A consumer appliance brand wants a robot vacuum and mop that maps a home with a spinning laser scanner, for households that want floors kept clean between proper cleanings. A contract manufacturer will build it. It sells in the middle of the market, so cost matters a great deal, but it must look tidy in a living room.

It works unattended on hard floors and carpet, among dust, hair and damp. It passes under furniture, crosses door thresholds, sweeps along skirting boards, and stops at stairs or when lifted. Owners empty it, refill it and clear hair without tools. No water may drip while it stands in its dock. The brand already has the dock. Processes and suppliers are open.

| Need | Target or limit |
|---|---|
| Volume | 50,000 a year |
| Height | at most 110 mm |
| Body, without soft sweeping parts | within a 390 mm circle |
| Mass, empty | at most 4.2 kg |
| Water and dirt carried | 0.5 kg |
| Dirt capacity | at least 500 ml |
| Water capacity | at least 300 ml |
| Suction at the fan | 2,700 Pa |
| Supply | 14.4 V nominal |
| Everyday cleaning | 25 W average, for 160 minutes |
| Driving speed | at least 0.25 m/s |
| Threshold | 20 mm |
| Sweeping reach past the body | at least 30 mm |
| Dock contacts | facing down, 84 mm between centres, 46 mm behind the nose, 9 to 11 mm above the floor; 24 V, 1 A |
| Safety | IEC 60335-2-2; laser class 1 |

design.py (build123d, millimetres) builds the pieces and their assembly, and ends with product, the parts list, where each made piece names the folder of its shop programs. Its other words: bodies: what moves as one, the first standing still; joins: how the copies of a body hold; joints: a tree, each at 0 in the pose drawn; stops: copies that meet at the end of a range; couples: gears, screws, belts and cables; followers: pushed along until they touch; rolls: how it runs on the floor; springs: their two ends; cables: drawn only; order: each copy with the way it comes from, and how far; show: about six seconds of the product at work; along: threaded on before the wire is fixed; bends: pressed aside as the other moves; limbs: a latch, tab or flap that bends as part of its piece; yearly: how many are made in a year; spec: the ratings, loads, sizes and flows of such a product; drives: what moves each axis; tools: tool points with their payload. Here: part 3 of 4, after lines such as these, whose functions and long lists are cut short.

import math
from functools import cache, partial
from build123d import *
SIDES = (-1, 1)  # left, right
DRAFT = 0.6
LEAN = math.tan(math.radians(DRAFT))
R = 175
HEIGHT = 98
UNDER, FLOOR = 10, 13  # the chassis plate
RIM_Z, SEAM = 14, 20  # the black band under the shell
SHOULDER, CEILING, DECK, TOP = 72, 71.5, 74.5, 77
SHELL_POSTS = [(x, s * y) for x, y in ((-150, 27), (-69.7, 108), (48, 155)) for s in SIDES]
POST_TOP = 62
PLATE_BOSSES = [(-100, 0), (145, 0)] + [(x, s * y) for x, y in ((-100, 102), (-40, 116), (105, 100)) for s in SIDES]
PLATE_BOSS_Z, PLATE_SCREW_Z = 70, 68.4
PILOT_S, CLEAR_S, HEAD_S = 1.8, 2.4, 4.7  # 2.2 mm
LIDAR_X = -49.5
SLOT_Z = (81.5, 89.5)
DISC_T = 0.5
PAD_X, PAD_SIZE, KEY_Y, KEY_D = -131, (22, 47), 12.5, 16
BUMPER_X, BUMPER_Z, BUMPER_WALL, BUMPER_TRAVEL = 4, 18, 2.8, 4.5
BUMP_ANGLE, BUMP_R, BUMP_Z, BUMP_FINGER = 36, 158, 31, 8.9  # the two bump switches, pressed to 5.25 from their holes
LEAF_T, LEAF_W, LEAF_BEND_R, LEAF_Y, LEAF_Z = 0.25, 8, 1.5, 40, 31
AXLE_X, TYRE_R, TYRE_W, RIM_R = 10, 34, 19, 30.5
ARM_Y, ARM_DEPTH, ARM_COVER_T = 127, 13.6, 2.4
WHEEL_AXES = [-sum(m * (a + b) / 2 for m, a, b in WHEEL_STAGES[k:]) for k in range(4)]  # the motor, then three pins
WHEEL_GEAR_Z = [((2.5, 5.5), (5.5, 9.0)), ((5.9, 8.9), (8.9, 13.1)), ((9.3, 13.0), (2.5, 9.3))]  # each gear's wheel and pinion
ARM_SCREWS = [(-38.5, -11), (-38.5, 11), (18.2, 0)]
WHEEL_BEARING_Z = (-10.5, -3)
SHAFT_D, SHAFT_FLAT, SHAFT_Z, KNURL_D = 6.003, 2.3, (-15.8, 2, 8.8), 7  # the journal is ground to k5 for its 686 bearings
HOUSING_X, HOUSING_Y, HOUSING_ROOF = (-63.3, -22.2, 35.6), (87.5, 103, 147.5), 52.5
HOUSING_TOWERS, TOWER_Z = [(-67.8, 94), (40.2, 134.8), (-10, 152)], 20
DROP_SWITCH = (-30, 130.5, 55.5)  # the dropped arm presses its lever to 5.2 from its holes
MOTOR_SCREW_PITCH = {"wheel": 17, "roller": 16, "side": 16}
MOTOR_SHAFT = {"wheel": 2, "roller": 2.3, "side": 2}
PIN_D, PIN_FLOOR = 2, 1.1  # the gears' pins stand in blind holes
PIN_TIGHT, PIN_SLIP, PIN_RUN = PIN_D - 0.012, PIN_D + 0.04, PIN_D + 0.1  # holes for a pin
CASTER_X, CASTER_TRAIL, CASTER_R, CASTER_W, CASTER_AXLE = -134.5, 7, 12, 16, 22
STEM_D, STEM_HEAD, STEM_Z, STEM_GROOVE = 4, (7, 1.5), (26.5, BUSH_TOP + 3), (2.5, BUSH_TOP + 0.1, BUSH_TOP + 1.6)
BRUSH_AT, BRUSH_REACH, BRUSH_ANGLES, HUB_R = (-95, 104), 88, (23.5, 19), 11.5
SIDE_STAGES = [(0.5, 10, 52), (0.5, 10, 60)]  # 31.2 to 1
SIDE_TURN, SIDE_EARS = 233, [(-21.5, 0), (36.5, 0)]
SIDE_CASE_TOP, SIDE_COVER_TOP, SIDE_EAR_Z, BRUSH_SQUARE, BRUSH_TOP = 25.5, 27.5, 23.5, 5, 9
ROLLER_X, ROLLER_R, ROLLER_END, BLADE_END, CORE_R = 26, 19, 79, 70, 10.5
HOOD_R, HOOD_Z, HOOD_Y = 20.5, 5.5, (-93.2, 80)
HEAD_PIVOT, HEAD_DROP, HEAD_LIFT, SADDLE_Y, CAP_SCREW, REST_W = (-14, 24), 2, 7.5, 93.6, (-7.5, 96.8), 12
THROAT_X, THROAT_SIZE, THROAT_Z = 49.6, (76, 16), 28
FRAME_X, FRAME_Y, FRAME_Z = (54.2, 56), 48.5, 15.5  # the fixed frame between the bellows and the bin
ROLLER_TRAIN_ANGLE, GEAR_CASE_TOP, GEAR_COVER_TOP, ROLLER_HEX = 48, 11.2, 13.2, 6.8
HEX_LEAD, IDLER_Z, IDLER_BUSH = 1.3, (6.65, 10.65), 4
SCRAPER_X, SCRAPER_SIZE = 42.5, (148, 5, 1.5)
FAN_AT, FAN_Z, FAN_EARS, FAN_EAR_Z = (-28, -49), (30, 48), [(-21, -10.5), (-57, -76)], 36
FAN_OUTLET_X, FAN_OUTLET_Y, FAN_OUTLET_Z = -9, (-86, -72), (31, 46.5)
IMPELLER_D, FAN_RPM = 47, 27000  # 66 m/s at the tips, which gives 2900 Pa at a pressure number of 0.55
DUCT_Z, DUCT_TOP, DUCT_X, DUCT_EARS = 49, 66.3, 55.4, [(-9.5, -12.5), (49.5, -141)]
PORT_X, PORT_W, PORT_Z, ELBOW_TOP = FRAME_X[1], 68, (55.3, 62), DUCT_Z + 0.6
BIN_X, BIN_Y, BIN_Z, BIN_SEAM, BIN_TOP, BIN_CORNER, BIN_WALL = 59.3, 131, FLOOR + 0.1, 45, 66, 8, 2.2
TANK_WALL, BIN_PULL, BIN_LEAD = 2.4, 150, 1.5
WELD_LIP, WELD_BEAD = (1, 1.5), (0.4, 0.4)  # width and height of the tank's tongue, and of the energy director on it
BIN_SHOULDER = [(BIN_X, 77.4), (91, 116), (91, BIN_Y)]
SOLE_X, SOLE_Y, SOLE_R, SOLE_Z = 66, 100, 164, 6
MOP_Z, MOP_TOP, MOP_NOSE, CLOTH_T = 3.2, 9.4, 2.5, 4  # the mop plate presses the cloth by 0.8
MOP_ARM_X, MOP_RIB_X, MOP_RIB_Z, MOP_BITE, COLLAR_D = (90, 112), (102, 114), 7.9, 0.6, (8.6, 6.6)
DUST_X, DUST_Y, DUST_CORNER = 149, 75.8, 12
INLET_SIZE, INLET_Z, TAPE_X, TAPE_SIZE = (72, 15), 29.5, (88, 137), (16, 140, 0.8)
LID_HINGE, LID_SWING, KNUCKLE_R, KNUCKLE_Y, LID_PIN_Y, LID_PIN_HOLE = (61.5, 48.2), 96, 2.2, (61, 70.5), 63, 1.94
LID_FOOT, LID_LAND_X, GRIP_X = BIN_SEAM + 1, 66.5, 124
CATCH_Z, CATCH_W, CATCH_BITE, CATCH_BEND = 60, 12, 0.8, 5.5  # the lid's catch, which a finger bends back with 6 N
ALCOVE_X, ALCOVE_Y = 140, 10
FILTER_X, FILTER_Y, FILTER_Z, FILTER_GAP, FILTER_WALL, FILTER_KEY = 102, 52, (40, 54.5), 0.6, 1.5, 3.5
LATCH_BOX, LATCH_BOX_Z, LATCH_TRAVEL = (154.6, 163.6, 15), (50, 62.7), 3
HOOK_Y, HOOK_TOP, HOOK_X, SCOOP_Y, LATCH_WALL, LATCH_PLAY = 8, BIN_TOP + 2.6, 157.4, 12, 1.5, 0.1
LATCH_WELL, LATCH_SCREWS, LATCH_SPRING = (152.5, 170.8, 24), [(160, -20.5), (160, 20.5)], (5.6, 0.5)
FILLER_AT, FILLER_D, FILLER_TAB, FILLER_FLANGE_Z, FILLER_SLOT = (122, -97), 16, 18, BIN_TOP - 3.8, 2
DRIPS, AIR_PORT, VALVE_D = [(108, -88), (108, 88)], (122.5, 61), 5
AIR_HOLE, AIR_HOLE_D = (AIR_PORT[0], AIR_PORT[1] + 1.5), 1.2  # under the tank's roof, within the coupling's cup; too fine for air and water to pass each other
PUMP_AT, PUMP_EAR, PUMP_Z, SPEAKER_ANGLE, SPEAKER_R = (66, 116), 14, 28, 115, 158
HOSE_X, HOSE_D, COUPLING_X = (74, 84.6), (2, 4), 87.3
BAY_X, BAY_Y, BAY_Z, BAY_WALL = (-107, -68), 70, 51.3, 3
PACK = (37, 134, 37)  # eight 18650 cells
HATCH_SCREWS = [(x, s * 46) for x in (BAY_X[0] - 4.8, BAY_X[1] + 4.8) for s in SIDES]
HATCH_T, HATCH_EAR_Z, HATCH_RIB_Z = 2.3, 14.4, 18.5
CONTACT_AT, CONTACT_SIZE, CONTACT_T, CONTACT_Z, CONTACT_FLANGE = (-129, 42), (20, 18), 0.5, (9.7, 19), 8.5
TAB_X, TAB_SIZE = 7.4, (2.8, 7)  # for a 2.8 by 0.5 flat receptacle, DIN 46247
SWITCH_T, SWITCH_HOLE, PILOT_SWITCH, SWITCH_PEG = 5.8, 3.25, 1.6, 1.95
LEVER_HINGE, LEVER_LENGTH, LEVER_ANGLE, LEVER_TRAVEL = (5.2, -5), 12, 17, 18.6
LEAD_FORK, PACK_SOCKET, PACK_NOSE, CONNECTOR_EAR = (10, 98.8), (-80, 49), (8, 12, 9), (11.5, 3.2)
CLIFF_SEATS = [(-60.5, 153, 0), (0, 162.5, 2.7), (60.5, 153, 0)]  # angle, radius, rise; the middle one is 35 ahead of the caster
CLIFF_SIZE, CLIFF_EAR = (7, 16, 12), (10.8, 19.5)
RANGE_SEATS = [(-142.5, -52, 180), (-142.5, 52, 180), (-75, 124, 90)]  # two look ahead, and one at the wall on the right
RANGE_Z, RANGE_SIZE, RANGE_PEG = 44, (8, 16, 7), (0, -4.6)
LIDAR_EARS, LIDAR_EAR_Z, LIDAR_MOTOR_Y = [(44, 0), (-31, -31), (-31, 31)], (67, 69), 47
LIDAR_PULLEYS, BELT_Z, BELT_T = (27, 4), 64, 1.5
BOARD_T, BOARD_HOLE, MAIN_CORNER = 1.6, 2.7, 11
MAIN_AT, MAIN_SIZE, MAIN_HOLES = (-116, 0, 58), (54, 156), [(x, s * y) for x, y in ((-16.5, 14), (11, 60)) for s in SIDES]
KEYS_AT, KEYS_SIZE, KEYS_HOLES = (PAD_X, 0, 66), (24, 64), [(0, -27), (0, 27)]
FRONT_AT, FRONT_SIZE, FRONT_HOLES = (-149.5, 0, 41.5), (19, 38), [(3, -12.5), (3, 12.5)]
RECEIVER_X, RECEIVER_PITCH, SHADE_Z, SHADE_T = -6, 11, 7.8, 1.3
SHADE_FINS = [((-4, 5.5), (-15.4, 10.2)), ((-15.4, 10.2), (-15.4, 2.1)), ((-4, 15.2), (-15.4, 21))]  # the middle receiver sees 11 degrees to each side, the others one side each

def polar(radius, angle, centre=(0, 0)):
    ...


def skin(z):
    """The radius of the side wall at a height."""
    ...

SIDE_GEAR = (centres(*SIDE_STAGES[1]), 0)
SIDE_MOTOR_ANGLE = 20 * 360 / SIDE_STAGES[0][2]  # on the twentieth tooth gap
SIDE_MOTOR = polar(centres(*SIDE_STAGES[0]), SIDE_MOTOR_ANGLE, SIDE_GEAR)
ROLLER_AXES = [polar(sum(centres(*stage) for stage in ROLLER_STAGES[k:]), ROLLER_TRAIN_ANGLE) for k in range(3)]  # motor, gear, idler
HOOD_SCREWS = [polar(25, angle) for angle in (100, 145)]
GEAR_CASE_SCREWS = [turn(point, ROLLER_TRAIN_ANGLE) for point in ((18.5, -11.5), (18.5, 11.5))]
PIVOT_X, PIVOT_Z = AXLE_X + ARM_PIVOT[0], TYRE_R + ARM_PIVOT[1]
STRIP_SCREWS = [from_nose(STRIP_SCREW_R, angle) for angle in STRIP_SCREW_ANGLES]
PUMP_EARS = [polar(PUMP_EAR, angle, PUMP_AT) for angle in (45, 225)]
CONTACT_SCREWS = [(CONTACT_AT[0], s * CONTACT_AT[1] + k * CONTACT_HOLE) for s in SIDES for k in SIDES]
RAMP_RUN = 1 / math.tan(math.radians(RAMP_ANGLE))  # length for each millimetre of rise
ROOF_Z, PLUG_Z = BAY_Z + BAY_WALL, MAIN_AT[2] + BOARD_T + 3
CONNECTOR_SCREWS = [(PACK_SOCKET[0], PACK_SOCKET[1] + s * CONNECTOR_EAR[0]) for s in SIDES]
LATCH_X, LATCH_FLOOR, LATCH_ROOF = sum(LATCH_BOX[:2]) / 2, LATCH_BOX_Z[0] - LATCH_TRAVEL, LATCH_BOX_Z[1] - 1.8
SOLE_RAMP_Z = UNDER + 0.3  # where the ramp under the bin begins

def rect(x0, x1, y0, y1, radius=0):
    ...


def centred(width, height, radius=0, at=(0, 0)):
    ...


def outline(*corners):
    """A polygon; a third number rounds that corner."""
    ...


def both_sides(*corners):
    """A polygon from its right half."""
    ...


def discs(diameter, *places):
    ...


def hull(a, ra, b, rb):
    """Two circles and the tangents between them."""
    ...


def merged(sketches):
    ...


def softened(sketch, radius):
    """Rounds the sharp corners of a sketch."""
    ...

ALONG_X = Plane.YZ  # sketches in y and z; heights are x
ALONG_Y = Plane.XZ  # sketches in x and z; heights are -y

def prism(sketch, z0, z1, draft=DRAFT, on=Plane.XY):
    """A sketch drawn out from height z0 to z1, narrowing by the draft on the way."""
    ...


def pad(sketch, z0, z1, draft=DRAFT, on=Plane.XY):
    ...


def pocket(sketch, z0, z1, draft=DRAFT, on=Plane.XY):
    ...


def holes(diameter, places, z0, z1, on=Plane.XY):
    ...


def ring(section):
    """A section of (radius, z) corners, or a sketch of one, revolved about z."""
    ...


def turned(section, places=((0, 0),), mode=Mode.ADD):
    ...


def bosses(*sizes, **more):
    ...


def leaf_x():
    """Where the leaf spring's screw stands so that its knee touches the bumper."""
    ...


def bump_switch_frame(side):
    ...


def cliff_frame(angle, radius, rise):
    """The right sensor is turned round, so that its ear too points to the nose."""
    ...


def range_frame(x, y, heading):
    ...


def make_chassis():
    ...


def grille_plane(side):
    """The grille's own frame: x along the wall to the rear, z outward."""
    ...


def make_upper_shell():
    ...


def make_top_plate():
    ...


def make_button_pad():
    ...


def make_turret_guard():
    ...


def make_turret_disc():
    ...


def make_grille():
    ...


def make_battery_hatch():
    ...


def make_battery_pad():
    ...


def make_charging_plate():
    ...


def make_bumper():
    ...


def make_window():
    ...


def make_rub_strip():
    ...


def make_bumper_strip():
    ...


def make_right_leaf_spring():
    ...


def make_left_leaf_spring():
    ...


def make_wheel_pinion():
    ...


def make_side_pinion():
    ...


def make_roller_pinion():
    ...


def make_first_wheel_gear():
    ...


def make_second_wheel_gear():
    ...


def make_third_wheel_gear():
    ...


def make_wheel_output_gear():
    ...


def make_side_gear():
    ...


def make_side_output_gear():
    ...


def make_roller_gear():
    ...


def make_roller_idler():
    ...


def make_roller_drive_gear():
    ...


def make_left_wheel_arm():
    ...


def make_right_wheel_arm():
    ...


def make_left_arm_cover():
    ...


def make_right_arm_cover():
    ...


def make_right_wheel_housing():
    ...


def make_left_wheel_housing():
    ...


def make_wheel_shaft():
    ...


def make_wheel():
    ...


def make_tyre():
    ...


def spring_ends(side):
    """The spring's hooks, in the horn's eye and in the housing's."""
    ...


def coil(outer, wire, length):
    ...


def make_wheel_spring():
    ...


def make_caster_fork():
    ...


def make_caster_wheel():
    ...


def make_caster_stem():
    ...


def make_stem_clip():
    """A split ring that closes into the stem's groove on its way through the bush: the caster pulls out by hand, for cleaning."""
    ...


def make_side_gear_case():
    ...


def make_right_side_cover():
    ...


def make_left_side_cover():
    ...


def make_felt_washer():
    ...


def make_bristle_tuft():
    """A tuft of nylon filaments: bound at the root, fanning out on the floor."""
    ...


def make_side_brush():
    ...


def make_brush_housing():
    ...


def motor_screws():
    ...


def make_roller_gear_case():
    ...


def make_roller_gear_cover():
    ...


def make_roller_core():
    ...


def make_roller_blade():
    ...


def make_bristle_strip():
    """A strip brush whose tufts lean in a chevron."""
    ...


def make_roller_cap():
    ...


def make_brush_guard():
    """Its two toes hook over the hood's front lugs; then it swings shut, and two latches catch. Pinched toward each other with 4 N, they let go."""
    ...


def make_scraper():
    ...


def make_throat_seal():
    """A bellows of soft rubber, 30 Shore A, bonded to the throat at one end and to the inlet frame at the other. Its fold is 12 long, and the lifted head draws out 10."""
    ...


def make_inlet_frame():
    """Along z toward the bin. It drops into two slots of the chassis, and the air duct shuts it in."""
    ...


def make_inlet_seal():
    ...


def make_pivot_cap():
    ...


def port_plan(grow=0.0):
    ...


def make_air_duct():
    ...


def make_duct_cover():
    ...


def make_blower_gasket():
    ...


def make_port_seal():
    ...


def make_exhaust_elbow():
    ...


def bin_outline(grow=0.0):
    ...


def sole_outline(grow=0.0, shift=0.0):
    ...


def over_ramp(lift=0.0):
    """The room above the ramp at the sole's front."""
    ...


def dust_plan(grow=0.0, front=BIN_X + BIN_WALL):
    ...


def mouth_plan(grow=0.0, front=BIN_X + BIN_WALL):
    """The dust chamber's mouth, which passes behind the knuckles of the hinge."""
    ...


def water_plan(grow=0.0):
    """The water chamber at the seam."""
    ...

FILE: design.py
def tank_room():
    water = softened(bin_outline(-TANK_WALL) - dust_plan(3.5, 0) - rect(0, BIN_X + 6.5, -R, R) - rect(DUST_X, R, -LATCH_WELL[2] - 2, LATCH_WELL[2] + 2), 0.6)
    return prism(water, BIN_SEAM, BIN_TOP - TANK_WALL) & bin_crown(TANK_WALL)


def bin_crown(inset):
    """The bin's rounded upper corners, seen from behind."""
    side = BIN_Y - inset - 0.1
    return prism(both_sides((BIN_TOP - inset, side - 0.3, BIN_CORNER - inset), (0, side + 0.6)), 0, R + 9, 0, Plane((0, 0, 0), x_dir=(0, 0, 1), z_dir=(1, 0, 0)))


def catch_section():
    """The arm that holds the lid shut, seen from the side."""
    face = DUST_X + 1.65
    barb = DUST_X + 1.35 - (CATCH_Z - LID_HINGE[1]) * LEAN - CATCH_BITE
    return outline((face, BIN_SEAM), (face - 0.15, CATCH_Z + 0.05), (barb, CATCH_Z + 0.05), (barb, CATCH_Z + 0.6), (face - 0.1, CATCH_Z + 3), (face, BIN_TOP),
                   (face + 1.05, BIN_TOP), (face + 1.45, LATCH_FLOOR), (face + 1.45, BIN_SEAM))


def filler_bore():
    return Pos(*FILLER_AT) * ring([(0, BIN_TOP), (11.3, BIN_TOP), (11.2, BIN_TOP - 1.9), (FILLER_D / 2, BIN_TOP - 1.9), (FILLER_D / 2 - 0.08, BIN_TOP - 8), (0, BIN_TOP - 8)])


def filler_scoop(grow=0.0):
    """The room for a fingertip under the filler cap's tab."""
    return Pos(*FILLER_AT) * rect(-FILLER_TAB - 9 - grow, 4 - FILLER_TAB + grow, -7 - grow, 7 + grow, 4 + grow)


@cache
def make_tank_top():
    (x0, x1, y), (l0, l1, ly), floor = LATCH_WELL, LATCH_BOX, LATCH_FLOOR
    (lip, depth), (bead, melt), guide_top = WELD_LIP, WELD_BEAD, LATCH_BOX_Z[1] + 0.1
    with BuildPart() as top:
        # Its tips end behind the hinge, so that the lid's pins go in after welding
        add(prism(bin_outline() - dust_plan(1.65, 0) - rect(0, BIN_X + 4.2, -R, R), BIN_SEAM, BIN_TOP) & bin_crown(0))
        band = ring([(skin(BIN_SEAM) - 1, BIN_SEAM), (skin(BIN_SEAM) + 0.4, BIN_SEAM), (skin(BIN_SEAM) + 0.36, BIN_SEAM + 3.5), (skin(BIN_SEAM) - 1, BIN_SEAM + 4.5)])
        add(band & prism(rect(100, R + 9, -BIN_Y + 0.6, BIN_Y - 0.6), BIN_SEAM, BIN_TOP))
        add(tank_room(), mode=Mode.SUBTRACT)
        # A step joint all round the water, for ultrasonic welding: the tongue, and the energy director that melts into the tub
        pad(water_plan(lip) - water_plan(), BIN_SEAM, BIN_SEAM - depth, 0)
        pad(water_plan((lip + bead) / 2) - water_plan((lip - bead) / 2), BIN_SEAM - depth, BIN_SEAM - depth - melt, 20)
        # Filler neck, with the seat of the cap's tab and the scoop under it
        turned([(0, BIN_TOP), (13, BIN_TOP), (13, FILLER_FLANGE_Z), (FILLER_D / 2 + 1.9, FILLER_FLANGE_Z), (FILLER_D / 2 + 1.8, BIN_TOP - 8), (0, BIN_TOP - 8)], [FILLER_AT])
        pad(filler_scoop(2), BIN_TOP - 1, BIN_TOP - 7)
        add(filler_bore(), mode=Mode.SUBTRACT)
        pocket(Pos(*FILLER_AT) * rect(-FILLER_TAB, 0, -4.3, 4.3), BIN_TOP, BIN_TOP - 1.9, 0)
        pocket(filler_scoop(), BIN_TOP, BIN_TOP - 5)
        # The latch's well parts the tank: as it fills, the left half vents by two slots in the neck, and the right half by the pump's air hole
        pocket(centred(FILLER_SLOT, FILLER_D + 6, at=FILLER_AT), BIN_TOP - 9, FILLER_FLANGE_Z, 3)
        holes(AIR_HOLE_D, [AIR_HOLE], 88, 95, ALONG_X)
        # The latch's well, its guide, which is open in front between two ribs, and the opening for a finger
        pocket(rect(x0, x1, -y, y), BIN_TOP, floor)
        guide = rect(x0 - 1, x1 + 0.5, -ly - 1.9, ly + 1.9) - rect(0, l0, -10, 10) - [rect(0, l0, s * 11.8, s * (ly + LATCH_PLAY)) for s in SIDES]
        pad(guide - [rect(l1 + 1.9, R, s * (SCOOP_Y + 2.4), s * y) for s in SIDES], floor, guide_top)
        pocket(rect(l0 - LATCH_PLAY, l1 + LATCH_PLAY, -ly - LATCH_PLAY, ly + LATCH_PLAY), floor, BIN_TOP, -DRAFT)
        pocket(rect(l1 - 1, R + 5, -SCOOP_Y - 0.6, SCOOP_Y + 0.6), BIN_TOP, floor)
        bosses(LATCH_SCREWS, floor, guide_top, pilot=PILOT_S + 0.1, depth=14)
        pad(discs(4, (LATCH_X, 0)), floor, floor + 3, 3)
        # The lid's catch stands free in a gap of the wall
        pocket(rect(DUST_X, x0 + 1, -CATCH_W / 2 - 1.4, CATCH_W / 2 + 1.4), BIN_TOP, floor)
        add(prism(catch_section(), -CATCH_W, CATCH_W, 0, ALONG_Y) & prism(rect(0, R, -CATCH_W / 2, CATCH_W / 2), BIN_SEAM, BIN_TOP))
    return top.part


def make_latch():
    (x0, x1, y), (low, high) = LATCH_BOX, LATCH_BOX_Z
    back, crest = x1 - LATCH_PLAY, x1 - 0.8
    with BuildPart() as latch:
        pad(rect(x0, x1, -y, y), low, high)
        # The finger presses on a tray, and pulls the bin out by its lip
        pad(rect(x1 - 1, R - 1, -SCOOP_Y, SCOOP_Y, 1), low, low + 3.8)
        pocket(rect(x1, R - 2.8, 1.6 - SCOOP_Y, SCOOP_Y - 1.6, 0.5), low + 3.8, low + 1.8, 0)
        # The hook, with two ramps in line with the shell's rails
        ramp = outline((HOOK_X, high - 1), (back, high - 1), (back - 0.07, HOOK_TOP), (crest, HOOK_TOP), (HOOK_X + 0.06, HOOK_TOP - (crest - HOOK_X) / RAMP_RUN))
        add(prism(ramp, -y, y, 0, ALONG_Y) & prism(rect(0, R, -HOOK_Y, HOOK_Y) - rect(0, back - 1.8, 2.4 - HOOK_Y, HOOK_Y - 2.4), high - 1, TOP))
        pocket(rect(x0 + LATCH_WALL, x1 - LATCH_WALL, LATCH_WALL - y, y - LATCH_WALL), low, LATCH_ROOF)
    return latch.part


def make_latch_spring():
    return coil(*LATCH_SPRING, LATCH_ROOF - LATCH_FLOOR)


def make_latch_cover():
    x0, x1, y = LATCH_WELL
    low = LATCH_BOX_Z[1] + 0.1
    with BuildPart() as cover:
        # It is cut back for the lid's catch and for the finger, and guides the hook
        pad(rect(x0 + 0.2, x1 - 0.2, -y + 0.2, y - 0.2) - rect(0, LATCH_BOX[0] - 0.4, -CATCH_W / 2 - 1.4, CATCH_W / 2 + 1.4) - rect(LATCH_BOX[1] + 2.2, R, -SCOOP_Y, SCOOP_Y), low, BIN_TOP)
        pocket(rect(HOOK_X - LATCH_PLAY, LATCH_BOX[1], -HOOK_Y - 0.3, HOOK_Y + 0.3), low, BIN_TOP, -DRAFT)
        holes(CLEAR_S, LATCH_SCREWS, low, BIN_TOP)
        holes(HEAD_S, LATCH_SCREWS, BIN_TOP - 2, BIN_TOP)
    return cover.part


def filter_plan(grow=0.0):
    return rect(BIN_X + BIN_WALL - grow, FILTER_X + grow, -FILTER_Y - grow, FILTER_Y + grow)


@cache
def make_bin_lid():
    x, z = LID_HINGE
    roof = BIN_TOP - 2
    with BuildPart() as lid:
        pad(dust_plan(1.35, BIN_X), z, BIN_TOP)
        pad(dust_plan(1.35, BIN_X), z, LID_FOOT, 0)
        # The room inside, less the filter's box and the corners that hold the hinge
        walls = filter_plan(1.8) + [rect(BIN_X, LID_LAND_X + 0.3, s * FILTER_Y, s * DUST_Y) for s in SIDES]
        pocket(dust_plan(-0.35) - walls, LID_FOOT, roof)
        pocket(filter_plan(0.08), LID_FOOT, roof)
        pocket(merged([rect(BIN_X + 2, LID_LAND_X - 1.5, s * (FILTER_Y + 2), s * (DUST_Y - 0.6), 0.8) for s in SIDES]), BIN_TOP, z + 5.3)
        pocket(merged([rect(BIN_X + 2.3, LID_LAND_X - 1.8, s * (FILTER_Y + 2.3), s * (KNUCKLE_Y[0] - 2.2), 0.6) for s in SIDES]), z + 5.3, z + 0.6)
        # The alcove in which a finger bends the catch back; the barb bears on its floor
        pad(rect(ALCOVE_X - 1.8, DUST_X + 0.3, -ALCOVE_Y - 1.8, ALCOVE_Y + 1.8), roof, CATCH_Z - 2)
        pocket(rect(ALCOVE_X, DUST_X + 9, -ALCOVE_Y, ALCOVE_Y, 2), BIN_TOP, CATCH_Z)
        # Two wells to pinch it by, and the rib that limits the gasket's squeeze
        pad(centred(22, 36, 5, (GRIP_X, 0)), roof, BIN_TOP - 10)
        pocket(merged([centred(18.4, 14.8, 3.2, (GRIP_X, s * 8.8)) for s in SIDES]), BIN_TOP, BIN_TOP - 8)
        pad(rect(DUST_X - 3, DUST_X + 0.3, -1.1, 1.1), CATCH_Z - 2, LID_FOOT)
        pad(rect(DUST_X - 2.7, DUST_X - 0.5, -0.8, 0.8), LID_FOOT, BIN_SEAM, 0)
        pad(merged([rect(BIN_X + 9, FILTER_X + 0.5, y - 0.9, y + 0.9) for y in (-40, -14, 14, 40)]), roof, FILTER_Z[1])
        pocket(rect(BIN_X - 1, x, BIN_SEAM - 1, z) - discs(2 * KNUCKLE_R, LID_HINGE), -R, R, 0, ALONG_Y)
        pocket(merged([rect(BIN_X - 1, x + 3, s * (KNUCKLE_Y[0] - 0.25), s * (KNUCKLE_Y[1] + 0.25)) for s in SIDES]), BIN_SEAM, z + 3.3, 0)
        for side in SIDES:
            holes(PIN_RUN, [LID_HINGE], side * KNUCKLE_Y[1], side * R, ALONG_Y)
        pocket(port_plan(), BIN_X - 1, BIN_X + 3.5, 0, ALONG_X)
    return lid.part


def make_lid_gasket():
    with BuildPart() as gasket:
        pad(mouth_plan(1.45) - mouth_plan(-0.25), 0, 1.5, 0)  # the lid squeezes it to 1
    return gasket.part


def make_filter_frame():
    low, high = FILTER_Z
    middle = (BIN_X + BIN_WALL + FILTER_X) / 2
    with BuildPart() as frame:
        # The floor stands out at both ends: a grip, and a key that keeps the frame out of the lid when it is upside down
        pad(filter_plan(-FILTER_GAP) + centred(24, 2 * (FILTER_Y + FILTER_KEY), 2, (middle + 4, 0)), low, low + FILTER_WALL, 0)
        pad(filter_plan(-FILTER_GAP), low + FILTER_WALL, high)
        pocket(filter_plan(-FILTER_GAP - FILTER_WALL), high, low + FILTER_WALL)
        pocket(merged([centred(32.5, 31, 1.5, (middle, k * 32.5)) for k in (-1, 0, 1)]), low, low + FILTER_WALL, 0)
        pocket(centred(18, 2 * FILTER_Y, at=(middle, 0)), high, high - 2.2, 0)  # for the fingers that lift the HEPA filter out
    return frame.part


def filter_sheet(thickness, inset):
    with BuildPart() as sheet:
        pad(filter_plan(-FILTER_GAP - inset), 0, thickness, 0)
    return sheet.part


def make_mesh():
    return filter_sheet(0.5, 1.65)


def make_prefilter():
    return filter_sheet(3, 1.3)


def make_inlet_flap():
    with BuildPart() as flap:
        pad(centred(INLET_SIZE[0] + 4, INLET_SIZE[1] + 4, 2), 0, 0.5, 0)
    return flap.part


def make_filler_cap():
    with BuildPart() as cap:
        turned([(0, 0), (11, 0, 0.5), (11, -1.9), (FILLER_D / 2 + 0.25, -1.9), (FILLER_D / 2 + 0.25, -6.5), (FILLER_D / 2 - 0.6, -7.6), (FILLER_D / 2 - 2, -7.6), (FILLER_D / 2 - 2, -1.9), (0, -1.9)])
        pad(rect(-FILLER_TAB, -FILLER_D / 2, -4, 4, 2), 0, -1.9, 0)
    return cap.part


def make_air_coupling():
    """Along z toward the bin: the hose's socket, a groove for the bay's wall."""
    socket, nose = HOSE_X[1] - COUPLING_X, BIN_SHOULDER[1][0] + 0.9 - COUPLING_X
    with BuildPart() as coupling:
        turned([(1.8, socket - 5), (3.2, socket - 5), (3.2, -3.7), (4.4, -3.7), (4.4, -2), (3.3, -2), (3.3, 0), (4, 0), (4, nose), (2.6, nose), (2.6, 1.4), (1.2, 1.4),
                (1.2, socket), (1.8, socket)])
    return coupling.part


def mop_nose():
    return sole_outline(0, -MOP_NOSE)


def mop_arm_plan(side):
    """A springy arm along the mop plate's edge."""
    return rect(*MOP_ARM_X, side * (SOLE_Y + 0.1 + MOP_BITE + 0.2), side * (SOLE_Y + 2.7))

def make_mop_plate():
    """It clips under the bin for mopping, and is pulled off by its tab for dry cleaning."""
    thickness, (root, tip) = SOLE_Z - MOP_Z, MOP_ARM_X
    with BuildPart() as plate:
        add(prism(mop_nose(), MOP_TOP, MOP_Z, 0) & over_ramp(-thickness))
        add(prism(discs(2 * R), SOLE_Z, BIN_Z, 0) & over_ramp(), mode=Mode.SUBTRACT)
        pad(rect(SOLE_R - 4, SOLE_R + 7, -14, 14, 3), MOP_Z, SOLE_Z, 0)
        for side in SIDES:
            y = side * (SOLE_Y + 0.1)
            out = y + side * (MOP_BITE + 0.3)
            pad(rect(root, root + 4, side * (SOLE_Y - 1), side * (SOLE_Y + 2)), MOP_Z + 1, SOLE_Z, 0)
            pad(mop_arm_plan(side), MOP_Z + 1, MOP_TOP)
            pad(outline((out, MOP_RIB_Z - 0.45), (y, MOP_RIB_Z - 0.1), (y, MOP_RIB_Z + 0.3), (out, MOP_TOP)), tip - 8, tip - 0.2, 0, ALONG_X)
        # Underneath: the holes for the outlets, the groove that spreads their water over the cloth, and the seats of the hook tape
        turned([(0, SOLE_Z), (COLLAR_D[0] / 2 + 0.2, SOLE_Z), (COLLAR_D[1] / 2 + 0.2, SOLE_Z - 1.4), (COLLAR_D[1] / 2 + 0.2, MOP_Z), (0, MOP_Z)], DRIPS, Mode.SUBTRACT)
        pocket(hull(DRIPS[0], 1, DRIPS[1], 1), MOP_Z, MOP_Z + 1.2, 0)
        pocket(merged([centred(TAPE_SIZE[0] + 0.4, TAPE_SIZE[1] + 0.4, at=(x, 0)) for x in TAPE_X]), MOP_Z, MOP_Z + TAPE_SIZE[2], 0)
    return plate.part


def make_mop_cloth():
    with BuildPart() as cloth:
        pad(sole_outline(0, (SOLE_RAMP_Z - SOLE_Z) * RAMP_RUN), 0, CLOTH_T, 0)
    return cloth.part


# ---------------------------------------------------------------- circuit boards

def board(size, places, corner=2.0):
    half_x, half_y = size[0] / 2, size[1] / 2
    with BuildPart() as laminate:
        pad(both_sides((-half_x, half_y - corner), (corner - half_x, half_y), (half_x, half_y)), 0, BOARD_T, 0)
        holes(BOARD_HOLE, places, 0, BOARD_T)
    return laminate.part


def make_main_board():
    return board(MAIN_SIZE, MAIN_HOLES, MAIN_CORNER)


def make_button_board():
    return board(KEYS_SIZE, KEYS_HOLES)


def make_front_board():
    return board(FRONT_SIZE, FRONT_HOLES)


def make_receiver_hood():
    """It stands on the front board, and parts the fields of the three dock receivers."""
    fins = [hull((x0, s * y0), SHADE_T / 2, (x1, s * y1), SHADE_T / 2) for (x0, y0), (x1, y1) in SHADE_FINS for s in SIDES]
    (heel_x, heel_y), (toe_x, toe_y) = SHADE_FINS[2]
    with BuildPart() as hood:
        pad(both_sides((toe_x - SHADE_T, toe_y + SHADE_T), (-FRONT_SIZE[0] / 2 - 0.3, toe_y - 1)), 0, SHADE_T, 0)
        pad(merged([hull((heel_x, math.copysign(heel_y + 0.4, y)), 1.4, (x, y), 2.8) for x, y in FRONT_HOLES]), 0, SHADE_T, 0)
        pad(merged(fins), 0, SHADE_Z)
        holes(CLEAR_S, FRONT_HOLES, 0, SHADE_T)
    return hood.part


# ---------------------------------------------------------------- bought parts

def pan_screw(diameter, length, head, height, tapping=True):
    radius, point = diameter / 2, (0.8 * diameter if tapping else 0.12 * diameter)
    with BuildPart() as screw:
        turned([(0, -length), (radius * (0.2 if tapping else 0.76), -length), (radius, point - length), (radius, 0), (head / 2, 0), (head / 2, height * 0.5), (head * 0.32, height), (0, height)])
        pocket(centred(head * 0.52, head * 0.11) + centred(head * 0.11, head * 0.52), height, height * 0.45, 0)
    return screw.part


def dowel(diameter, length):
    radius, edge = diameter / 2, diameter / 10
    with BuildPart() as pin:
        turned([(0, 0), (radius - edge, 0), (radius, edge), (radius, length - edge), (radius - edge, length), (0, length)])
    return pin.part


def tube(bore, outside, width):
    with BuildPart() as part:
        pad(discs(outside) - discs(bore), 0, width, 0)
    return part.part


def can_motor(diameter, length, boss, shaft, thread, pitch):
    """A brushed motor's can: its face on z = 0, two tapped holes on y, tags at the back."""
    with BuildPart() as can:
        turned([(0, 1.5), (boss / 2, 1.5), (boss / 2, 0), (diameter / 2, 0, 1), (diameter / 2, 2.5 - length), (diameter / 2 - 0.4, 2.5 - length), (diameter / 2 - 0.4, -length), (0, -length)])
        holes(thread, [(0, s * pitch / 2) for s in SIDES], 0, -3.5)
        pad(merged([centred(0.5, 2.4, at=(s * (diameter / 2 - 3.5), 0)) for s in SIDES]), -length, -length - 3, 0)
        holes(shaft + 0.06, [(0, 0)], 2, -length)
    return can.part


def make_wheel_motor():
    """A 370 can with its Hall encoder board."""
    with BuildPart() as motor:
        add(can_motor(24.4, 30.8, 6.4, MOTOR_SHAFT["wheel"], 3, MOTOR_SCREW_PITCH["wheel"]))
        pad(discs(22) - discs(4), -31.2, -32.4, 0)
        pad(merged([centred(3, 1.5, at=(0, s * 8)) for s in SIDES]), -32.4, -35.5, 0)
    return motor.part


def make_wheel_rotor():
    with BuildPart() as spindle:
        add(rotor(MOTOR_SHAFT["wheel"], 6, 35.8))
        pad(discs(13), -33, -35.8, 0)
    return spindle.part


def make_roller_motor():
    return can_motor(27.7, 37.8, 10, MOTOR_SHAFT["roller"], 2.5, MOTOR_SCREW_PITCH["roller"])


def make_side_motor():
    return can_motor(32, 19.5, 6.6, MOTOR_SHAFT["side"], 2, MOTOR_SCREW_PITCH["side"])


def rotor(shaft, front, back):
    with BuildPart() as spindle:
        pad(discs(shaft), front, -back, 0)
    return spindle.part


def scroll(inset):
    """The blower's volute: a spiral from the tongue to the outlet."""
    (y0, y1), end = (y - FAN_AT[1] for y in FAN_OUTLET_Y), FAN_OUTLET_X - FAN_AT[0] + inset
    spiral = [polar(25.5 + (-y0 - 25.5) * k / 12 - inset, -60 + 330 * k / 12) for k in range(13)]
    with BuildSketch() as plan:
        with BuildLine():
            for k in range(0, 12, 2):
                ThreePointArc(*spiral[k:k + 3])
            Polyline(spiral[12], (end, y0 + inset), (end, y1 - inset), (spiral[0][0] - 2, y1 - inset), spiral[0])
        make_face()
    return plan.sketch


def make_blower():
    low, high = FAN_Z
    ears = [(x - FAN_AT[0], y - FAN_AT[1]) for x, y in FAN_EARS]
    with BuildPart() as blower:
        pad(scroll(0), low, high, 0)
        pocket(rect(FAN_OUTLET_X - FAN_AT[0] - 6, 40, -40, FAN_OUTLET_Y[1] - FAN_AT[1] + 2), FAN_OUTLET_Z[1], high, 0)
        pocket(rect(FAN_OUTLET_X - FAN_AT[0] - 6, 40, -40, FAN_OUTLET_Y[1] - FAN_AT[1] + 2), low, FAN_OUTLET_Z[0], 0)
        pad(merged([hull((x * 0.7, y * 0.7), 4, (x, y), 3.6) for x, y in ears]), FAN_EAR_Z, FAN_EAR_Z + 2, 0)
        pocket(scroll(1.2), FAN_OUTLET_Z[0] + 1.2, FAN_OUTLET_Z[1] - 1.2, 0)
        holes(22, [(0, 0)], high, high - 4)
        holes(CLEAR_S, ears, FAN_EAR_Z, FAN_EAR_Z + 2)
        # Motor housing, driver board, steel plate and socket
        pad(discs(34), low, low - 6, 0)
        pad(discs(42), low - 6, low - 7.2, 0)
        pad(outline(*(polar(23, 120 * k) + (5,) for k in range(3))), low - 7.2, low - 8.4, 0)
        pad(centred(5, 11, at=(-16, 0)), low - 7.2, low - 11, 0)
        holes(3.06, [(0, 0)], low - 7, low + 3)
    return blower.part


def make_impeller():
    low = FAN_OUTLET_Z[0] + 2
    with BuildPart() as impeller:
        pad(discs(3), FAN_Z[0] - 7, low, 0)
        turned([(0, low), (IMPELLER_D / 2, low), (IMPELLER_D / 2, low + 1), (6, low + 1), (2, low + 6), (0, low + 6)])
        pad(merged([Rot(0, 0, 40 * k) * hull((10, 0), 0.5, polar(IMPELLER_D / 2 - 0.7, -45), 0.5) for k in range(9)]), low + 1, low + 10, 0)
        pad(discs(IMPELLER_D) - discs(22), low + 10, low + 11, 0)
    return impeller.part


def make_lidar_base():
    motor = (0, LIDAR_MOTOR_Y)
    with BuildPart() as base:
        pad(hull((0, 0), 36, motor, 14), 55, LIDAR_EAR_Z[1], 0)
        pad(merged([hull((x * 0.78, y * 0.78), 4, (x, y), 3.2) for x, y in LIDAR_EARS]), *LIDAR_EAR_Z, 0)
        pocket(hull((0, 0), 34, motor, 12), 62, LIDAR_EAR_Z[1], 0)
        pad(discs(24.4, motor), 55, 43, 0)
        pad(rect(-14, -6, -44, -32), 57, 62, 0)
        holes(20.06, [(0, 0)], 62, 57)
        holes(2.06, [motor], 62, 50)
        holes(CLEAR_S, LIDAR_EARS, *LIDAR_EAR_Z)
    return base.part


def grooved(radius):
    return [(radius + 1, BELT_Z - 1.2), (radius + 1, BELT_Z - 0.1), (radius, BELT_Z - 0.1), (radius, BELT_Z + BELT_T + 0.1), (radius + 1, BELT_Z + BELT_T + 0.1), (radius + 1, BELT_Z + 2.8)]


def make_lidar_head():
    with BuildPart() as head:
        turned([(0, 57), (10, 57), (10, BELT_Z - 1.2), *grooved(LIDAR_PULLEYS[0]), (32, BELT_Z + 4), (32, 93, 2), (0, 93)])
        for y, size in ((-12, 5), (9, 7.5)):
            holes(size, [(y, sum(SLOT_Z) / 2)], -34, -24, ALONG_X)
    return head.part


def make_lidar_pulley():
    with BuildPart() as pulley:
        turned([(0, 50), (1, 50), (1, BELT_Z - 1.2), *grooved(LIDAR_PULLEYS[1]), (0, BELT_Z + 2.8)])
    return pulley.part


def make_lidar_belt():
    large, small = LIDAR_PULLEYS
    with BuildPart() as belt:
        pad(hull((0, 0), large + BELT_T, (0, LIDAR_MOTOR_Y), small + BELT_T) - hull((0, 0), large, (0, LIDAR_MOTOR_Y), small), BELT_Z, BELT_Z + BELT_T, 0)
    return belt.part


def make_battery():
    width, length, height = PACK
    with BuildPart() as pack:
        pad(rect(-width / 2, width / 2, 0, height, 9), -length / 2, length / 2, 0, ALONG_Y)
        # Its shrouded socket, which finds the connector on the bay's roof as the pack goes in
        pad(centred(*PACK_NOSE[:2], at=(PACK_SOCKET[0] - sum(BAY_X) / 2, PACK_SOCKET[1])), height - 1, height + PACK_NOSE[2], 0)
        chamfer(pack.edges().group_by(Axis.Z)[-1], 1.5)
    return pack.part


def make_pack_connector():
    width, length, height = PACK_NOSE
    reach, rise = CONNECTOR_EAR
    with BuildPart() as connector:
        pad(centred(width + 4.4, length + 4.4, 1), 0, 11, 0)
        pad(hull((0, -reach), 2.8, (0, reach), 2.8), rise, rise + 1.6, 0)
        pocket(centred(width + 0.3, length + 0.3), 0, height - BAY_WALL + 0.5, 0)
        pocket(centred(width + 2.4, length + 2.4), 0, 1.05, 45)
        holes(CLEAR_S, [(0, s * reach) for s in SIDES], rise, rise + 1.6)
    return connector.part


def make_receptacle():
    """Along y from its mouth; the tab lies on z = 0, and spreads its rolled edges."""
    with BuildPart() as receptacle:
        pad(rect(-1.9, 1.9, 0, 12.5), -0.35, 1.45, 0)
        pocket(centred(TAB_SIZE[0], CONTACT_T - 0.06, at=(0, CONTACT_T / 2)), 0, -TAB_SIZE[1], 0, ALONG_Y)
    return receptacle.part


def hepa_plan(grow=0.0):
    return filter_plan(grow - FILTER_GAP - FILTER_WALL - 0.8)


def make_hepa_filter():
    height = FILTER_Z[1] - FILTER_Z[0] - 5
    with BuildPart() as hepa:
        pad(hepa_plan(), 0, height, 0)
        pleats = [rect(BIN_X + 7.5, FILTER_X - 5.5, y - 0.9, y + 0.9) for y in range(-46, 47, 4)]
        pocket(merged(pleats), height, 1, 0)
    return hepa.part


def make_tank_valve():
    seat = VALVE_D / 2 + 0.2
    with BuildPart() as valve:
        turned([(1.1, 0), (seat, 0), (seat, TANK_WALL), (4, TANK_WALL), (4, TANK_WALL + 1.2), (0.65, TANK_WALL + 1.2), (0.65, TANK_WALL), (1.1, TANK_WALL - 0.5)])
    return valve.part


def make_filter_seal():
    with BuildPart() as seal:
        pad(filter_plan(0.92 - FILTER_GAP) - filter_plan(-FILTER_GAP - 0.08), 0, 5, 0)  # the lid squeezes it to 0.7
    return seal.part


def make_hepa_seal():
    with BuildPart() as seal:
        pad(hepa_plan(1) - hepa_plan(), 0, 5, 0)  # the frame squeezes it to 0.7
    return seal.part


def make_hook_tape():
    with BuildPart() as tape:
        pad(centred(*TAPE_SIZE[:2]), 0, TAPE_SIZE[2], 0)
    return tape.part


def make_micro_switch():
    """The subminiature size: 12.8 by 5.8 by 6.5, with two 2 mm holes 6.5 apart."""
    with BuildPart() as switch:
        pad(rect(-1.8, 4.7, -6.4, 6.4), 0, SWITCH_T, 0)
        pad(merged([centred(3, 0.6, at=(-3.3, y)) for y in (-5.1, 0, 5.1)]), 2.4, 3.4, 0)
        pocket(rect(3, 4.7, -2.9, -0.8), 1.3, 4.5, 0)
        for z in (0, SWITCH_T - 0.9):
            pad(centred(1.6, 1.6, at=LEVER_HINGE), z, z + 0.9, 0)
        holes(0.66, [LEVER_HINGE], 0, SWITCH_T)
        holes(2.05, [(0, s * SWITCH_HOLE) for s in SIDES], 0, SWITCH_T)
    return switch.part


def make_switch_lever():
    """With the plunger that it presses."""
    with BuildPart() as lever:
        pad(Location(LEVER_HINGE, -LEVER_ANGLE) * rect(-0.15, 0.15, -1.2, LEVER_LENGTH), 1, SWITCH_T - 1, 0)
        pad(Location(LEVER_HINGE, -LEVER_ANGLE) * rect(-1.6, 0, 2.4, 3.6), 1.5, 4.3, 0)
        pad(discs(0.6, LEVER_HINGE), 0, SWITCH_T, 0)
    return lever.part


def make_cliff_sensor():
    depth, width, height = CLIFF_SIZE
    with BuildPart() as sensor:
        pad(centred(depth, width, 1), UNDER + 0.3, UNDER + height, 0)
        pad(hull((0, 0), 2.8, (0, CLIFF_EAR[0]), 2.8), CLIFF_EAR[1], CLIFF_EAR[1] + 1.6, 0)
        holes(4.6, [(0, -3.6), (0, 3.6)], UNDER, UNDER + 3)
        holes(CLEAR_S, [(0, CLIFF_EAR[0])], CLIFF_EAR[1], CLIFF_EAR[1] + 2)
    return sensor.part


def make_range_sensor():
    """From its screw; it looks along x."""
    depth, width, height = RANGE_SIZE
    with BuildPart() as sensor:
        pad(rect(4, 4 + depth, -width / 2, width / 2, 1), 0, height, 0)
        pad(rect(-2.8, 5, RANGE_PEG[1] - 2.4, 2.8, 1), 0, 1.6, 0)
        holes(4.6, [(s * 3.6, height / 2) for s in SIDES], 1 + depth, 4 + depth, ALONG_X)
        holes(CLEAR_S, [(0, 0)], 0, 1.6)
        holes(2.05, [RANGE_PEG], 0, 1.6)
    return sensor.part


def make_pump():
    ears = [(x - PUMP_AT[0], y - PUMP_AT[1]) for x, y in PUMP_EARS]
    with BuildPart() as pump:
        turned([(0, PUMP_Z - 5), (10, PUMP_Z - 5), (10, PUMP_Z + 18), (9, PUMP_Z + 18), (9, PUMP_Z + 36), (0, PUMP_Z + 36)])
        pad(discs(HOSE_D[0] + 0.4, (AIR_PORT[0] - PUMP_AT[1], AIR_PORT[1])), 0, 12, 0, ALONG_X)
        pad(hull(ears[0], 3.2, ears[1], 3.2), PUMP_Z, PUMP_Z + 1.6, 0)
        holes(CLEAR_S, ears, PUMP_Z, PUMP_Z + 2)
    return pump.part


def make_speaker():
    """In its box; it faces +x."""
    with BuildPart() as speaker:
        pad(rect(-5.5, 5, -15, 15, 1.5), SEAM, SEAM + 24, 0)
        pocket(centred(25, 17, 8, (0, SEAM + 12)), 5, 3.5, 0, ALONG_X)
        pad(merged([hull((-5, s * 8), 3, (-10, s * 8), 3) for s in SIDES]), SEAM, SEAM + 1.6, 0)
        holes(CLEAR_S, [(-10, -8), (-10, 8)], SEAM, SEAM + 2)
    return speaker.part


# ---------------------------------------------------------------- where the modules stand

FLIP = Rot(180, 0, 0)


def arm_frame(side, x=0.0, y=0.0, z=0.0):
    return Plane((AXLE_X, side * ARM_Y, TYRE_R), x_dir=(1, 0, 0), z_dir=(0, side, 0)).location * Pos(x, -side * y, z)


def side_frame(side, x=0.0, y=0.0, z=0.0):
    return Location((BRUSH_AT[0], side * BRUSH_AT[1], 0), side * SIDE_TURN) * Pos(x, side * y, z)


def brush_turn(side):
    """How far a side brush stands turned in its case."""
    return 180 - side * (BRUSH_ANGLES[side > 0] + SIDE_TURN)


def case_frame(x=0.0, y=0.0, z=0.0):
    return Plane((ROLLER_X, HOOD_Y[1], ROLLER_R), x_dir=(-1, 0, 0), z_dir=(0, 1, 0)).location * Pos(x, y, z) * Rot(0, 0, ROLLER_TRAIN_ANGLE)


def facing(origin, way):
    return Plane(origin, x_dir=(0, 1, 0) if way[0] else (1, 0, 0), z_dir=way).location


def drop_switch_frame(side):
    return Location((DROP_SWITCH[0], side * DROP_SWITCH[1], DROP_SWITCH[2]), 180)


def ratio(stage):
    return -stage[2] / stage[1]


ROLLER_FRAME = Pos(ROLLER_X, 0, ROLLER_R) * Rot(0, ROLLER_TRAIN_ANGLE, 0)
IDLE_END = facing((ROLLER_X, -ROLLER_END, ROLLER_R), (0, -1, 0))
# The right-hand switches lie on their other side, so that each lever's tip points outboard
SWITCH_SEATS = [(bump_switch_frame(s) * Pos(0, 0, BUMP_Z), s) for s in SIDES] + [(drop_switch_frame(s), s) for s in SIDES]
SWITCHES = [seat * Pos(0, 0, SWITCH_T) * FLIP if s > 0 else seat for seat, s in SWITCH_SEATS]
PLATES = [Location((CONTACT_AT[0], s * CONTACT_AT[1], 0), 90 - 90 * s) for s in SIDES]  # each with its tab outboard
SILENCER_AT = (71.4, -139.5)

if __name__ == "__main__":
    short_screw, screw = (pan_screw(2.2, length, 4.2, 1.83) for length in (6.5, 9.5))
    large_screw, switch_screw = pan_screw(2.9, 9.5, 5.5, 2.41), pan_screw(2, 11, 3.8, 1.66)
    m2_screw, m25_screw = pan_screw(2, 4, 4, 1.6, False), pan_screw(2.5, 5, 5, 2.1, False)
    m3_screw, hub_screw = pan_screw(3, 5, 5.6, 2.4, False), pan_screw(3, 8, 5.6, 2.4, False)
    pin_12, pin_14 = dowel(PIN_D, 12), dowel(PIN_D, 14)
    pivot_pin, caster_axle = dowel(4, 60), dowel(3, CASTER_AXLE)
    inner_686, outer_686, inner_688, outer_688 = tube(6, 8.2, 5), tube(8.6, 13, 5), tube(8, 10.6, 5), tube(11, 16, 5)
    wheel_motor, wheel_rotor, wheel_pinion = make_wheel_motor(), make_wheel_rotor(), make_wheel_pinion()
    first_gear, second_gear, third_gear, output_gear = make_first_wheel_gear(), make_second_wheel_gear(), make_third_wheel_gear(), make_wheel_output_gear()
    wheel_shaft, wheel, tyre, wheel_spring = make_wheel_shaft(), make_wheel(), make_tyre(), make_wheel_spring()
    side_case, side_motor, side_rotor, side_pinion = make_side_gear_case(), make_side_motor(), rotor(MOTOR_SHAFT["side"], 8.5, 19), make_side_pinion()
    side_gear, side_output_gear, felt_washer = make_side_gear(), make_side_output_gear(), make_felt_washer()
    side_brush, tuft, blade, bristle_strip = make_side_brush(), make_bristle_tuft(), make_roller_blade(), make_bristle_strip()
    grille, charging_plate, pivot_cap, tank_valve = make_grille(), make_charging_plate(), make_pivot_cap(), make_tank_valve()
    switch, lever, cliff_sensor, hook_tape = make_micro_switch(), make_switch_lever(), make_cliff_sensor(), make_hook_tape()
    range_sensor, receptacle, spacer = make_range_sensor(), make_receptacle(), tube(6.1, 8, WHEEL_BEARING_Z[1] - WHEEL_BEARING_Z[0] - 5)
    leaf_at, side_ratios = leaf_x(), [ratio(stage) for stage in SIDE_STAGES]

    assembly = Compound(children=[
        Location() * make_chassis(),  # Chassis-1
        Location() * make_upper_shell(),  # Upper shell-1
        *[Pos(x, y, POST_TOP - 2.5) * FLIP * large_screw for x, y in SHELL_POSTS],  # Shell screw
        Location() * make_top_plate(),  # Top plate-1
        *[Pos(x, y, PLATE_SCREW_Z) * FLIP * short_screw for x, y in PLATE_BOSSES],  # Plate screw
        Pos(PAD_X, 0, DECK) * make_button_pad(),  # Button pad-1
        Pos(LIDAR_X, 0) * make_turret_guard(),  # Turret guard-1
        Pos(LIDAR_X, 0, HEIGHT - DISC_T) * make_turret_disc(),  # Turret disc-1
        *[grille_plane(s).location * grille for s in SIDES],  # Grille
        Location() * make_battery_hatch(),  # Battery hatch-1
        *[Pos(x, y, HATCH_EAR_Z - 1.8) * FLIP * large_screw for x, y in HATCH_SCREWS],  # Hatch screw
        Pos(sum(BAY_X) / 2, 0, UNDER + HATCH_T) * make_battery_pad(),  # Battery pad-1
        Pos(sum(BAY_X) / 2, 0, BAY_Z - PACK[2]) * make_battery(),  # Battery-1
        Pos(*PACK_SOCKET, ROOF_Z) * make_pack_connector(),  # Pack connector-1
        *[Pos(x, y, ROOF_Z + CONNECTOR_EAR[1] + 1.6) * short_screw for x, y in CONNECTOR_SCREWS],  # Connector screw
        *[place * Pos(0, 0, CONTACT_Z[0]) * charging_plate for place in PLATES],  # Charging plate
        *[place * Pos(TAB_X, CONTACT_SIZE[1] / 2 + CONTACT_FLANGE - TAB_SIZE[1] + 0.6, CONTACT_Z[1]) * receptacle for place in PLATES],  # Receptacle
        *[Pos(x, y, CONTACT_Z[1] + CONTACT_T) * short_screw for x, y in CONTACT_SCREWS],  # Contact screw

        Location() * make_bumper(),  # Bumper-1
        Location() * make_window(),  # Window-1
        Location() * make_rub_strip(),  # Rub strip-1
        Location() * make_bumper_strip(),  # Bumper strip-1
        *[Pos(x, y, BUMPER_Z - 2) * FLIP * screw for x, y in STRIP_SCREWS],  # Strip screw
        Pos(leaf_at, -LEAF_Y, LEAF_Z) * make_left_leaf_spring(),  # Left leaf spring-1
        Pos(leaf_at, LEAF_Y, LEAF_Z) * make_right_leaf_spring(),  # Right leaf spring-1
        *[Pos(leaf_at, s * LEAF_Y, LEAF_Z + LEAF_T) * screw for s in SIDES],  # Leaf screw
        *[place * switch for place in SWITCHES],  # Micro switch
        *[place * lever for place in SWITCHES],  # Switch lever
        *[bump_switch_frame(s) * Pos(0, s * SWITCH_HOLE, BUMP_Z + SWITCH_T) * switch_screw for s in SIDES],  # Bump switch screw
        *[drop_switch_frame(s) * Pos(0, -s * SWITCH_HOLE, SWITCH_T) * switch_screw for s in SIDES],  # Drop switch screw
        *[cliff_frame(*seat) * cliff_sensor for seat in CLIFF_SEATS],  # Cliff sensor
        *[cliff_frame(*seat) * Pos(0, CLIFF_EAR[0], CLIFF_EAR[1] + 1.6) * short_screw for seat in CLIFF_SEATS],  # Sensor screw
        *[range_frame(*seat) * Pos(0, 0, RANGE_Z) * range_sensor for seat in RANGE_SEATS],  # Range sensor
        *[range_frame(*seat) * Pos(0, 0, RANGE_Z + 1.6) * short_screw for seat in RANGE_SEATS],  # Range screw

        Location() * make_left_wheel_housing(),  # Left wheel housing-1
        Location() * make_right_wheel_housing(),  # Right wheel housing-1
        *[Pos(x, s * y, TOWER_Z + 2) * large_screw for s in SIDES for x, y in HOUSING_TOWERS],  # Housing screw
        *[facing((PIVOT_X, s * HOUSING_Y[0], PIVOT_Z), (0, s, 0)) * pivot_pin for s in SIDES],  # Pivot pin
        arm_frame(-1) * make_left_wheel_arm(),  # Left wheel arm-1
        arm_frame(1) * make_right_wheel_arm(),  # Right wheel arm-1
        arm_frame(-1) * make_left_arm_cover(),  # Left arm cover-1
        arm_frame(1) * make_right_arm_cover(),  # Right arm cover-1
        *[arm_frame(s, x, y, ARM_DEPTH + ARM_COVER_T - 1) * screw for s in SIDES for x, y in ARM_SCREWS],  # Arm screw
        *[arm_frame(s, WHEEL_AXES[0]) * wheel_motor for s in SIDES],  # Wheel motor
        *[arm_frame(s, WHEEL_AXES[0]) * wheel_rotor for s in SIDES],  # Wheel rotor
        *[arm_frame(s, WHEEL_AXES[0], k * MOTOR_SCREW_PITCH["wheel"] / 2, 2) * m3_screw for s in SIDES for k in SIDES],  # Wheel motor screw
        *[arm_frame(s, WHEEL_AXES[0], 0, WHEEL_GEAR_Z[0][0][0]) * wheel_pinion for s in SIDES],  # Wheel pinion
        *[arm_frame(s, WHEEL_AXES[1]) * first_gear for s in SIDES],  # First wheel gear
        *[arm_frame(s, WHEEL_AXES[2]) * second_gear for s in SIDES],  # Second wheel gear
        *[arm_frame(s, WHEEL_AXES[3]) * third_gear for s in SIDES],  # Third wheel gear
        *[arm_frame(s, x, z=PIN_FLOOR) * pin_14 for s in SIDES for x in WHEEL_AXES[1:]],  # Wheel gear pin
        *[arm_frame(s) * output_gear for s in SIDES],  # Wheel output gear
        *[arm_frame(s) * wheel_shaft for s in SIDES],  # Wheel shaft
        *[arm_frame(s, z=z) * outer_686 for s in SIDES for z in WHEEL_BEARING_Z],  # Wheel bearing outer ring
        *[arm_frame(s, z=z) * inner_686 for s in SIDES for z in WHEEL_BEARING_Z],  # Wheel bearing inner ring
        *[arm_frame(s, z=WHEEL_BEARING_Z[0] + 5) * spacer for s in SIDES],  # Bearing spacer
        *[arm_frame(s) * wheel for s in SIDES],  # Wheel
        *[arm_frame(s) * tyre for s in SIDES],  # Tyre
        *[arm_frame(s, z=SHAFT_Z[0] - 1.4) * FLIP * hub_screw for s in SIDES],  # Hub screw
        *[Plane(start, x_dir=(0, 1, 0), z_dir=end - start).location * wheel_spring for start, end in map(spring_ends, SIDES)],  # Wheel spring

        Pos(CASTER_X, 0) * make_caster_fork(),  # Caster fork-1
        Pos(CASTER_X, 0) * make_caster_stem(),  # Caster stem-1
        Pos(CASTER_X, 0, STEM_GROOVE[1]) * make_stem_clip(),  # Stem clip-1
        facing((CASTER_X + CASTER_TRAIL, -CASTER_AXLE / 2, CASTER_R), (0, 1, 0)) * caster_axle,  # Caster axle-1
        facing((CASTER_X + CASTER_TRAIL, 0, CASTER_R), (0, 1, 0)) * make_caster_wheel(),  # Caster wheel-1

        *[side_frame(s) * side_case for s in SIDES],  # Side gear case
        side_frame(-1) * make_left_side_cover(),  # Left side cover-1
        side_frame(1) * make_right_side_cover(),  # Right side cover-1
        *[side_frame(s, x, y, SIDE_COVER_TOP) * screw for s in SIDES for x, y in SIDE_EARS],  # Side case screw
        *[side_frame(s, *SIDE_MOTOR, SIDE_COVER_TOP) * Rot(0, 0, 90) * FLIP * side_motor for s in SIDES],  # Side motor
        *[side_frame(s, *SIDE_MOTOR, SIDE_COVER_TOP) * FLIP * side_rotor for s in SIDES],  # Side rotor
        *[side_frame(s, *SIDE_MOTOR, SIDE_CASE_TOP) * Pos(k * MOTOR_SCREW_PITCH["side"] / 2, 0) * FLIP * m2_screw for s in SIDES for k in SIDES],  # Side motor screw
        *[side_frame(s, *SIDE_MOTOR, 19) * Rot(0, 0, s * SIDE_MOTOR_ANGLE + brush_turn(s) * math.prod(side_ratios)) * side_pinion for s in SIDES],  # Side pinion
        *[side_frame(s, *SIDE_GEAR) * Rot(0, 0, brush_turn(s) * side_ratios[1]) * side_gear for s in SIDES],  # Side gear
        *[side_frame(s, *SIDE_GEAR, FLOOR) * pin_14 for s in SIDES],  # Side gear pin
        *[side_frame(s) * Rot(0, 0, brush_turn(s)) * side_output_gear for s in SIDES],  # Side output gear
        *[side_frame(s, z=BRUSH_TOP) * felt_washer for s in SIDES],  # Felt washer
        *[side_frame(s) * Rot(0, 0, brush_turn(s)) * side_brush for s in SIDES],  # Side brush
        *[side_frame(s) * Rot(0, 0, brush_turn(s) + 120 * k) * tuft for s in SIDES for k in range(3)],  # Bristle tuft

        Location() * make_brush_housing(),  # Brush housing-1
        facing((THROAT_X, 0, THROAT_Z), (1, 0, 0)) * make_throat_seal(),  # Throat seal-1
        facing((FRAME_X[0], 0, 0), (1, 0, 0)) * make_inlet_frame(),  # Inlet frame-1
        facing((FRAME_X[1], 0, 0), (1, 0, 0)) * make_inlet_seal(),  # Inlet seal-1
        Location() * make_brush_guard(),  # Brush guard-1
        facing((SCRAPER_X - SCRAPER_SIZE[2] / 2, 0, HOOD_Z - SCRAPER_SIZE[1] / 2), (1, 0, 0)) * make_scraper(),  # Scraper-1
        case_frame() * Rot(0, 0, -ROLLER_TRAIN_ANGLE) * make_roller_gear_case(),  # Roller gear case-1
        case_frame() * Rot(0, 0, -ROLLER_TRAIN_ANGLE) * make_roller_gear_cover(),  # Roller gear cover-1
        *[case_frame(x, y, 2) * screw for x, y in HOOD_SCREWS],  # Hood screw
        *[case_frame(x, y, GEAR_COVER_TOP - 1) * screw for x, y in GEAR_CASE_SCREWS],  # Gear cover screw
        case_frame(*ROLLER_AXES[0]) * make_roller_motor(),  # Roller motor-1
        case_frame(*ROLLER_AXES[0]) * rotor(MOTOR_SHAFT["roller"], 6, 37),  # Roller rotor-1
        *[case_frame(x, y, 2) * m25_screw for x, y in motor_screws()],  # Roller motor screw
        case_frame(*ROLLER_AXES[0], 2.5) * make_roller_pinion(),  # Roller pinion-1
        case_frame(*ROLLER_AXES[1]) * make_roller_gear(),  # Roller gear-1
        case_frame(*ROLLER_AXES[2]) * make_roller_idler(),  # Roller idler-1
        case_frame(*ROLLER_AXES[2], IDLER_Z[0]) * tube(PIN_D + 0.03, IDLER_BUSH, IDLER_Z[1] - IDLER_Z[0]),  # Idler bush-1
        *[case_frame(x, y, PIN_FLOOR) * pin_12 for x, y in ROLLER_AXES[1:]],  # Roller gear pin
        case_frame() * make_roller_drive_gear(),  # Roller drive gear-1
        *[place * outer_688 for place in (case_frame(z=1), IDLE_END * Pos(0, 0, -5))],  # Roller bearing outer ring
        *[place * inner_688 for place in (case_frame(z=1), IDLE_END * Pos(0, 0, -5))],  # Roller bearing inner ring
        ROLLER_FRAME * make_roller_core(),  # Roller core-1
        *[ROLLER_FRAME * Rot(0, angle, 0) * blade for angle in (0, 180)],  # Roller blade

        *[ROLLER_FRAME * Rot(0, angle, 0) * bristle_strip for angle in (90, 270)],  # Bristle strip
        IDLE_END * make_roller_cap(),  # Roller cap-1
        *[Pos(CAP_SCREW[0], s * CAP_SCREW[1], HEAD_PIVOT[1] + 2.2) * pivot_cap for s in SIDES],  # Pivot cap
        *[Pos(CAP_SCREW[0], s * CAP_SCREW[1], HEAD_PIVOT[1] + 4.2) * screw for s in SIDES],  # Cap screw

        Pos(*FAN_AT) * make_blower(),  # Blower-1
        Pos(*FAN_AT) * make_impeller(),  # Impeller-1
        *[Pos(x, y, FAN_EAR_Z + 2) * screw for x, y in FAN_EARS],  # Blower screw
        Pos(*FAN_AT, DUCT_Z - 1.5) * make_blower_gasket(),  # Blower gasket-1
        Location() * make_exhaust_elbow(),  # Exhaust elbow-1
        Location() * make_air_duct(),  # Air duct-1
        Location() * make_duct_cover(),  # Duct cover-1
        *[Pos(x, y, DUCT_Z + 2) * screw for x, y in DUCT_EARS],  # Duct screw
        facing((PORT_X, 0, sum(PORT_Z) / 2), (1, 0, 0)) * make_port_seal(),  # Port seal-1
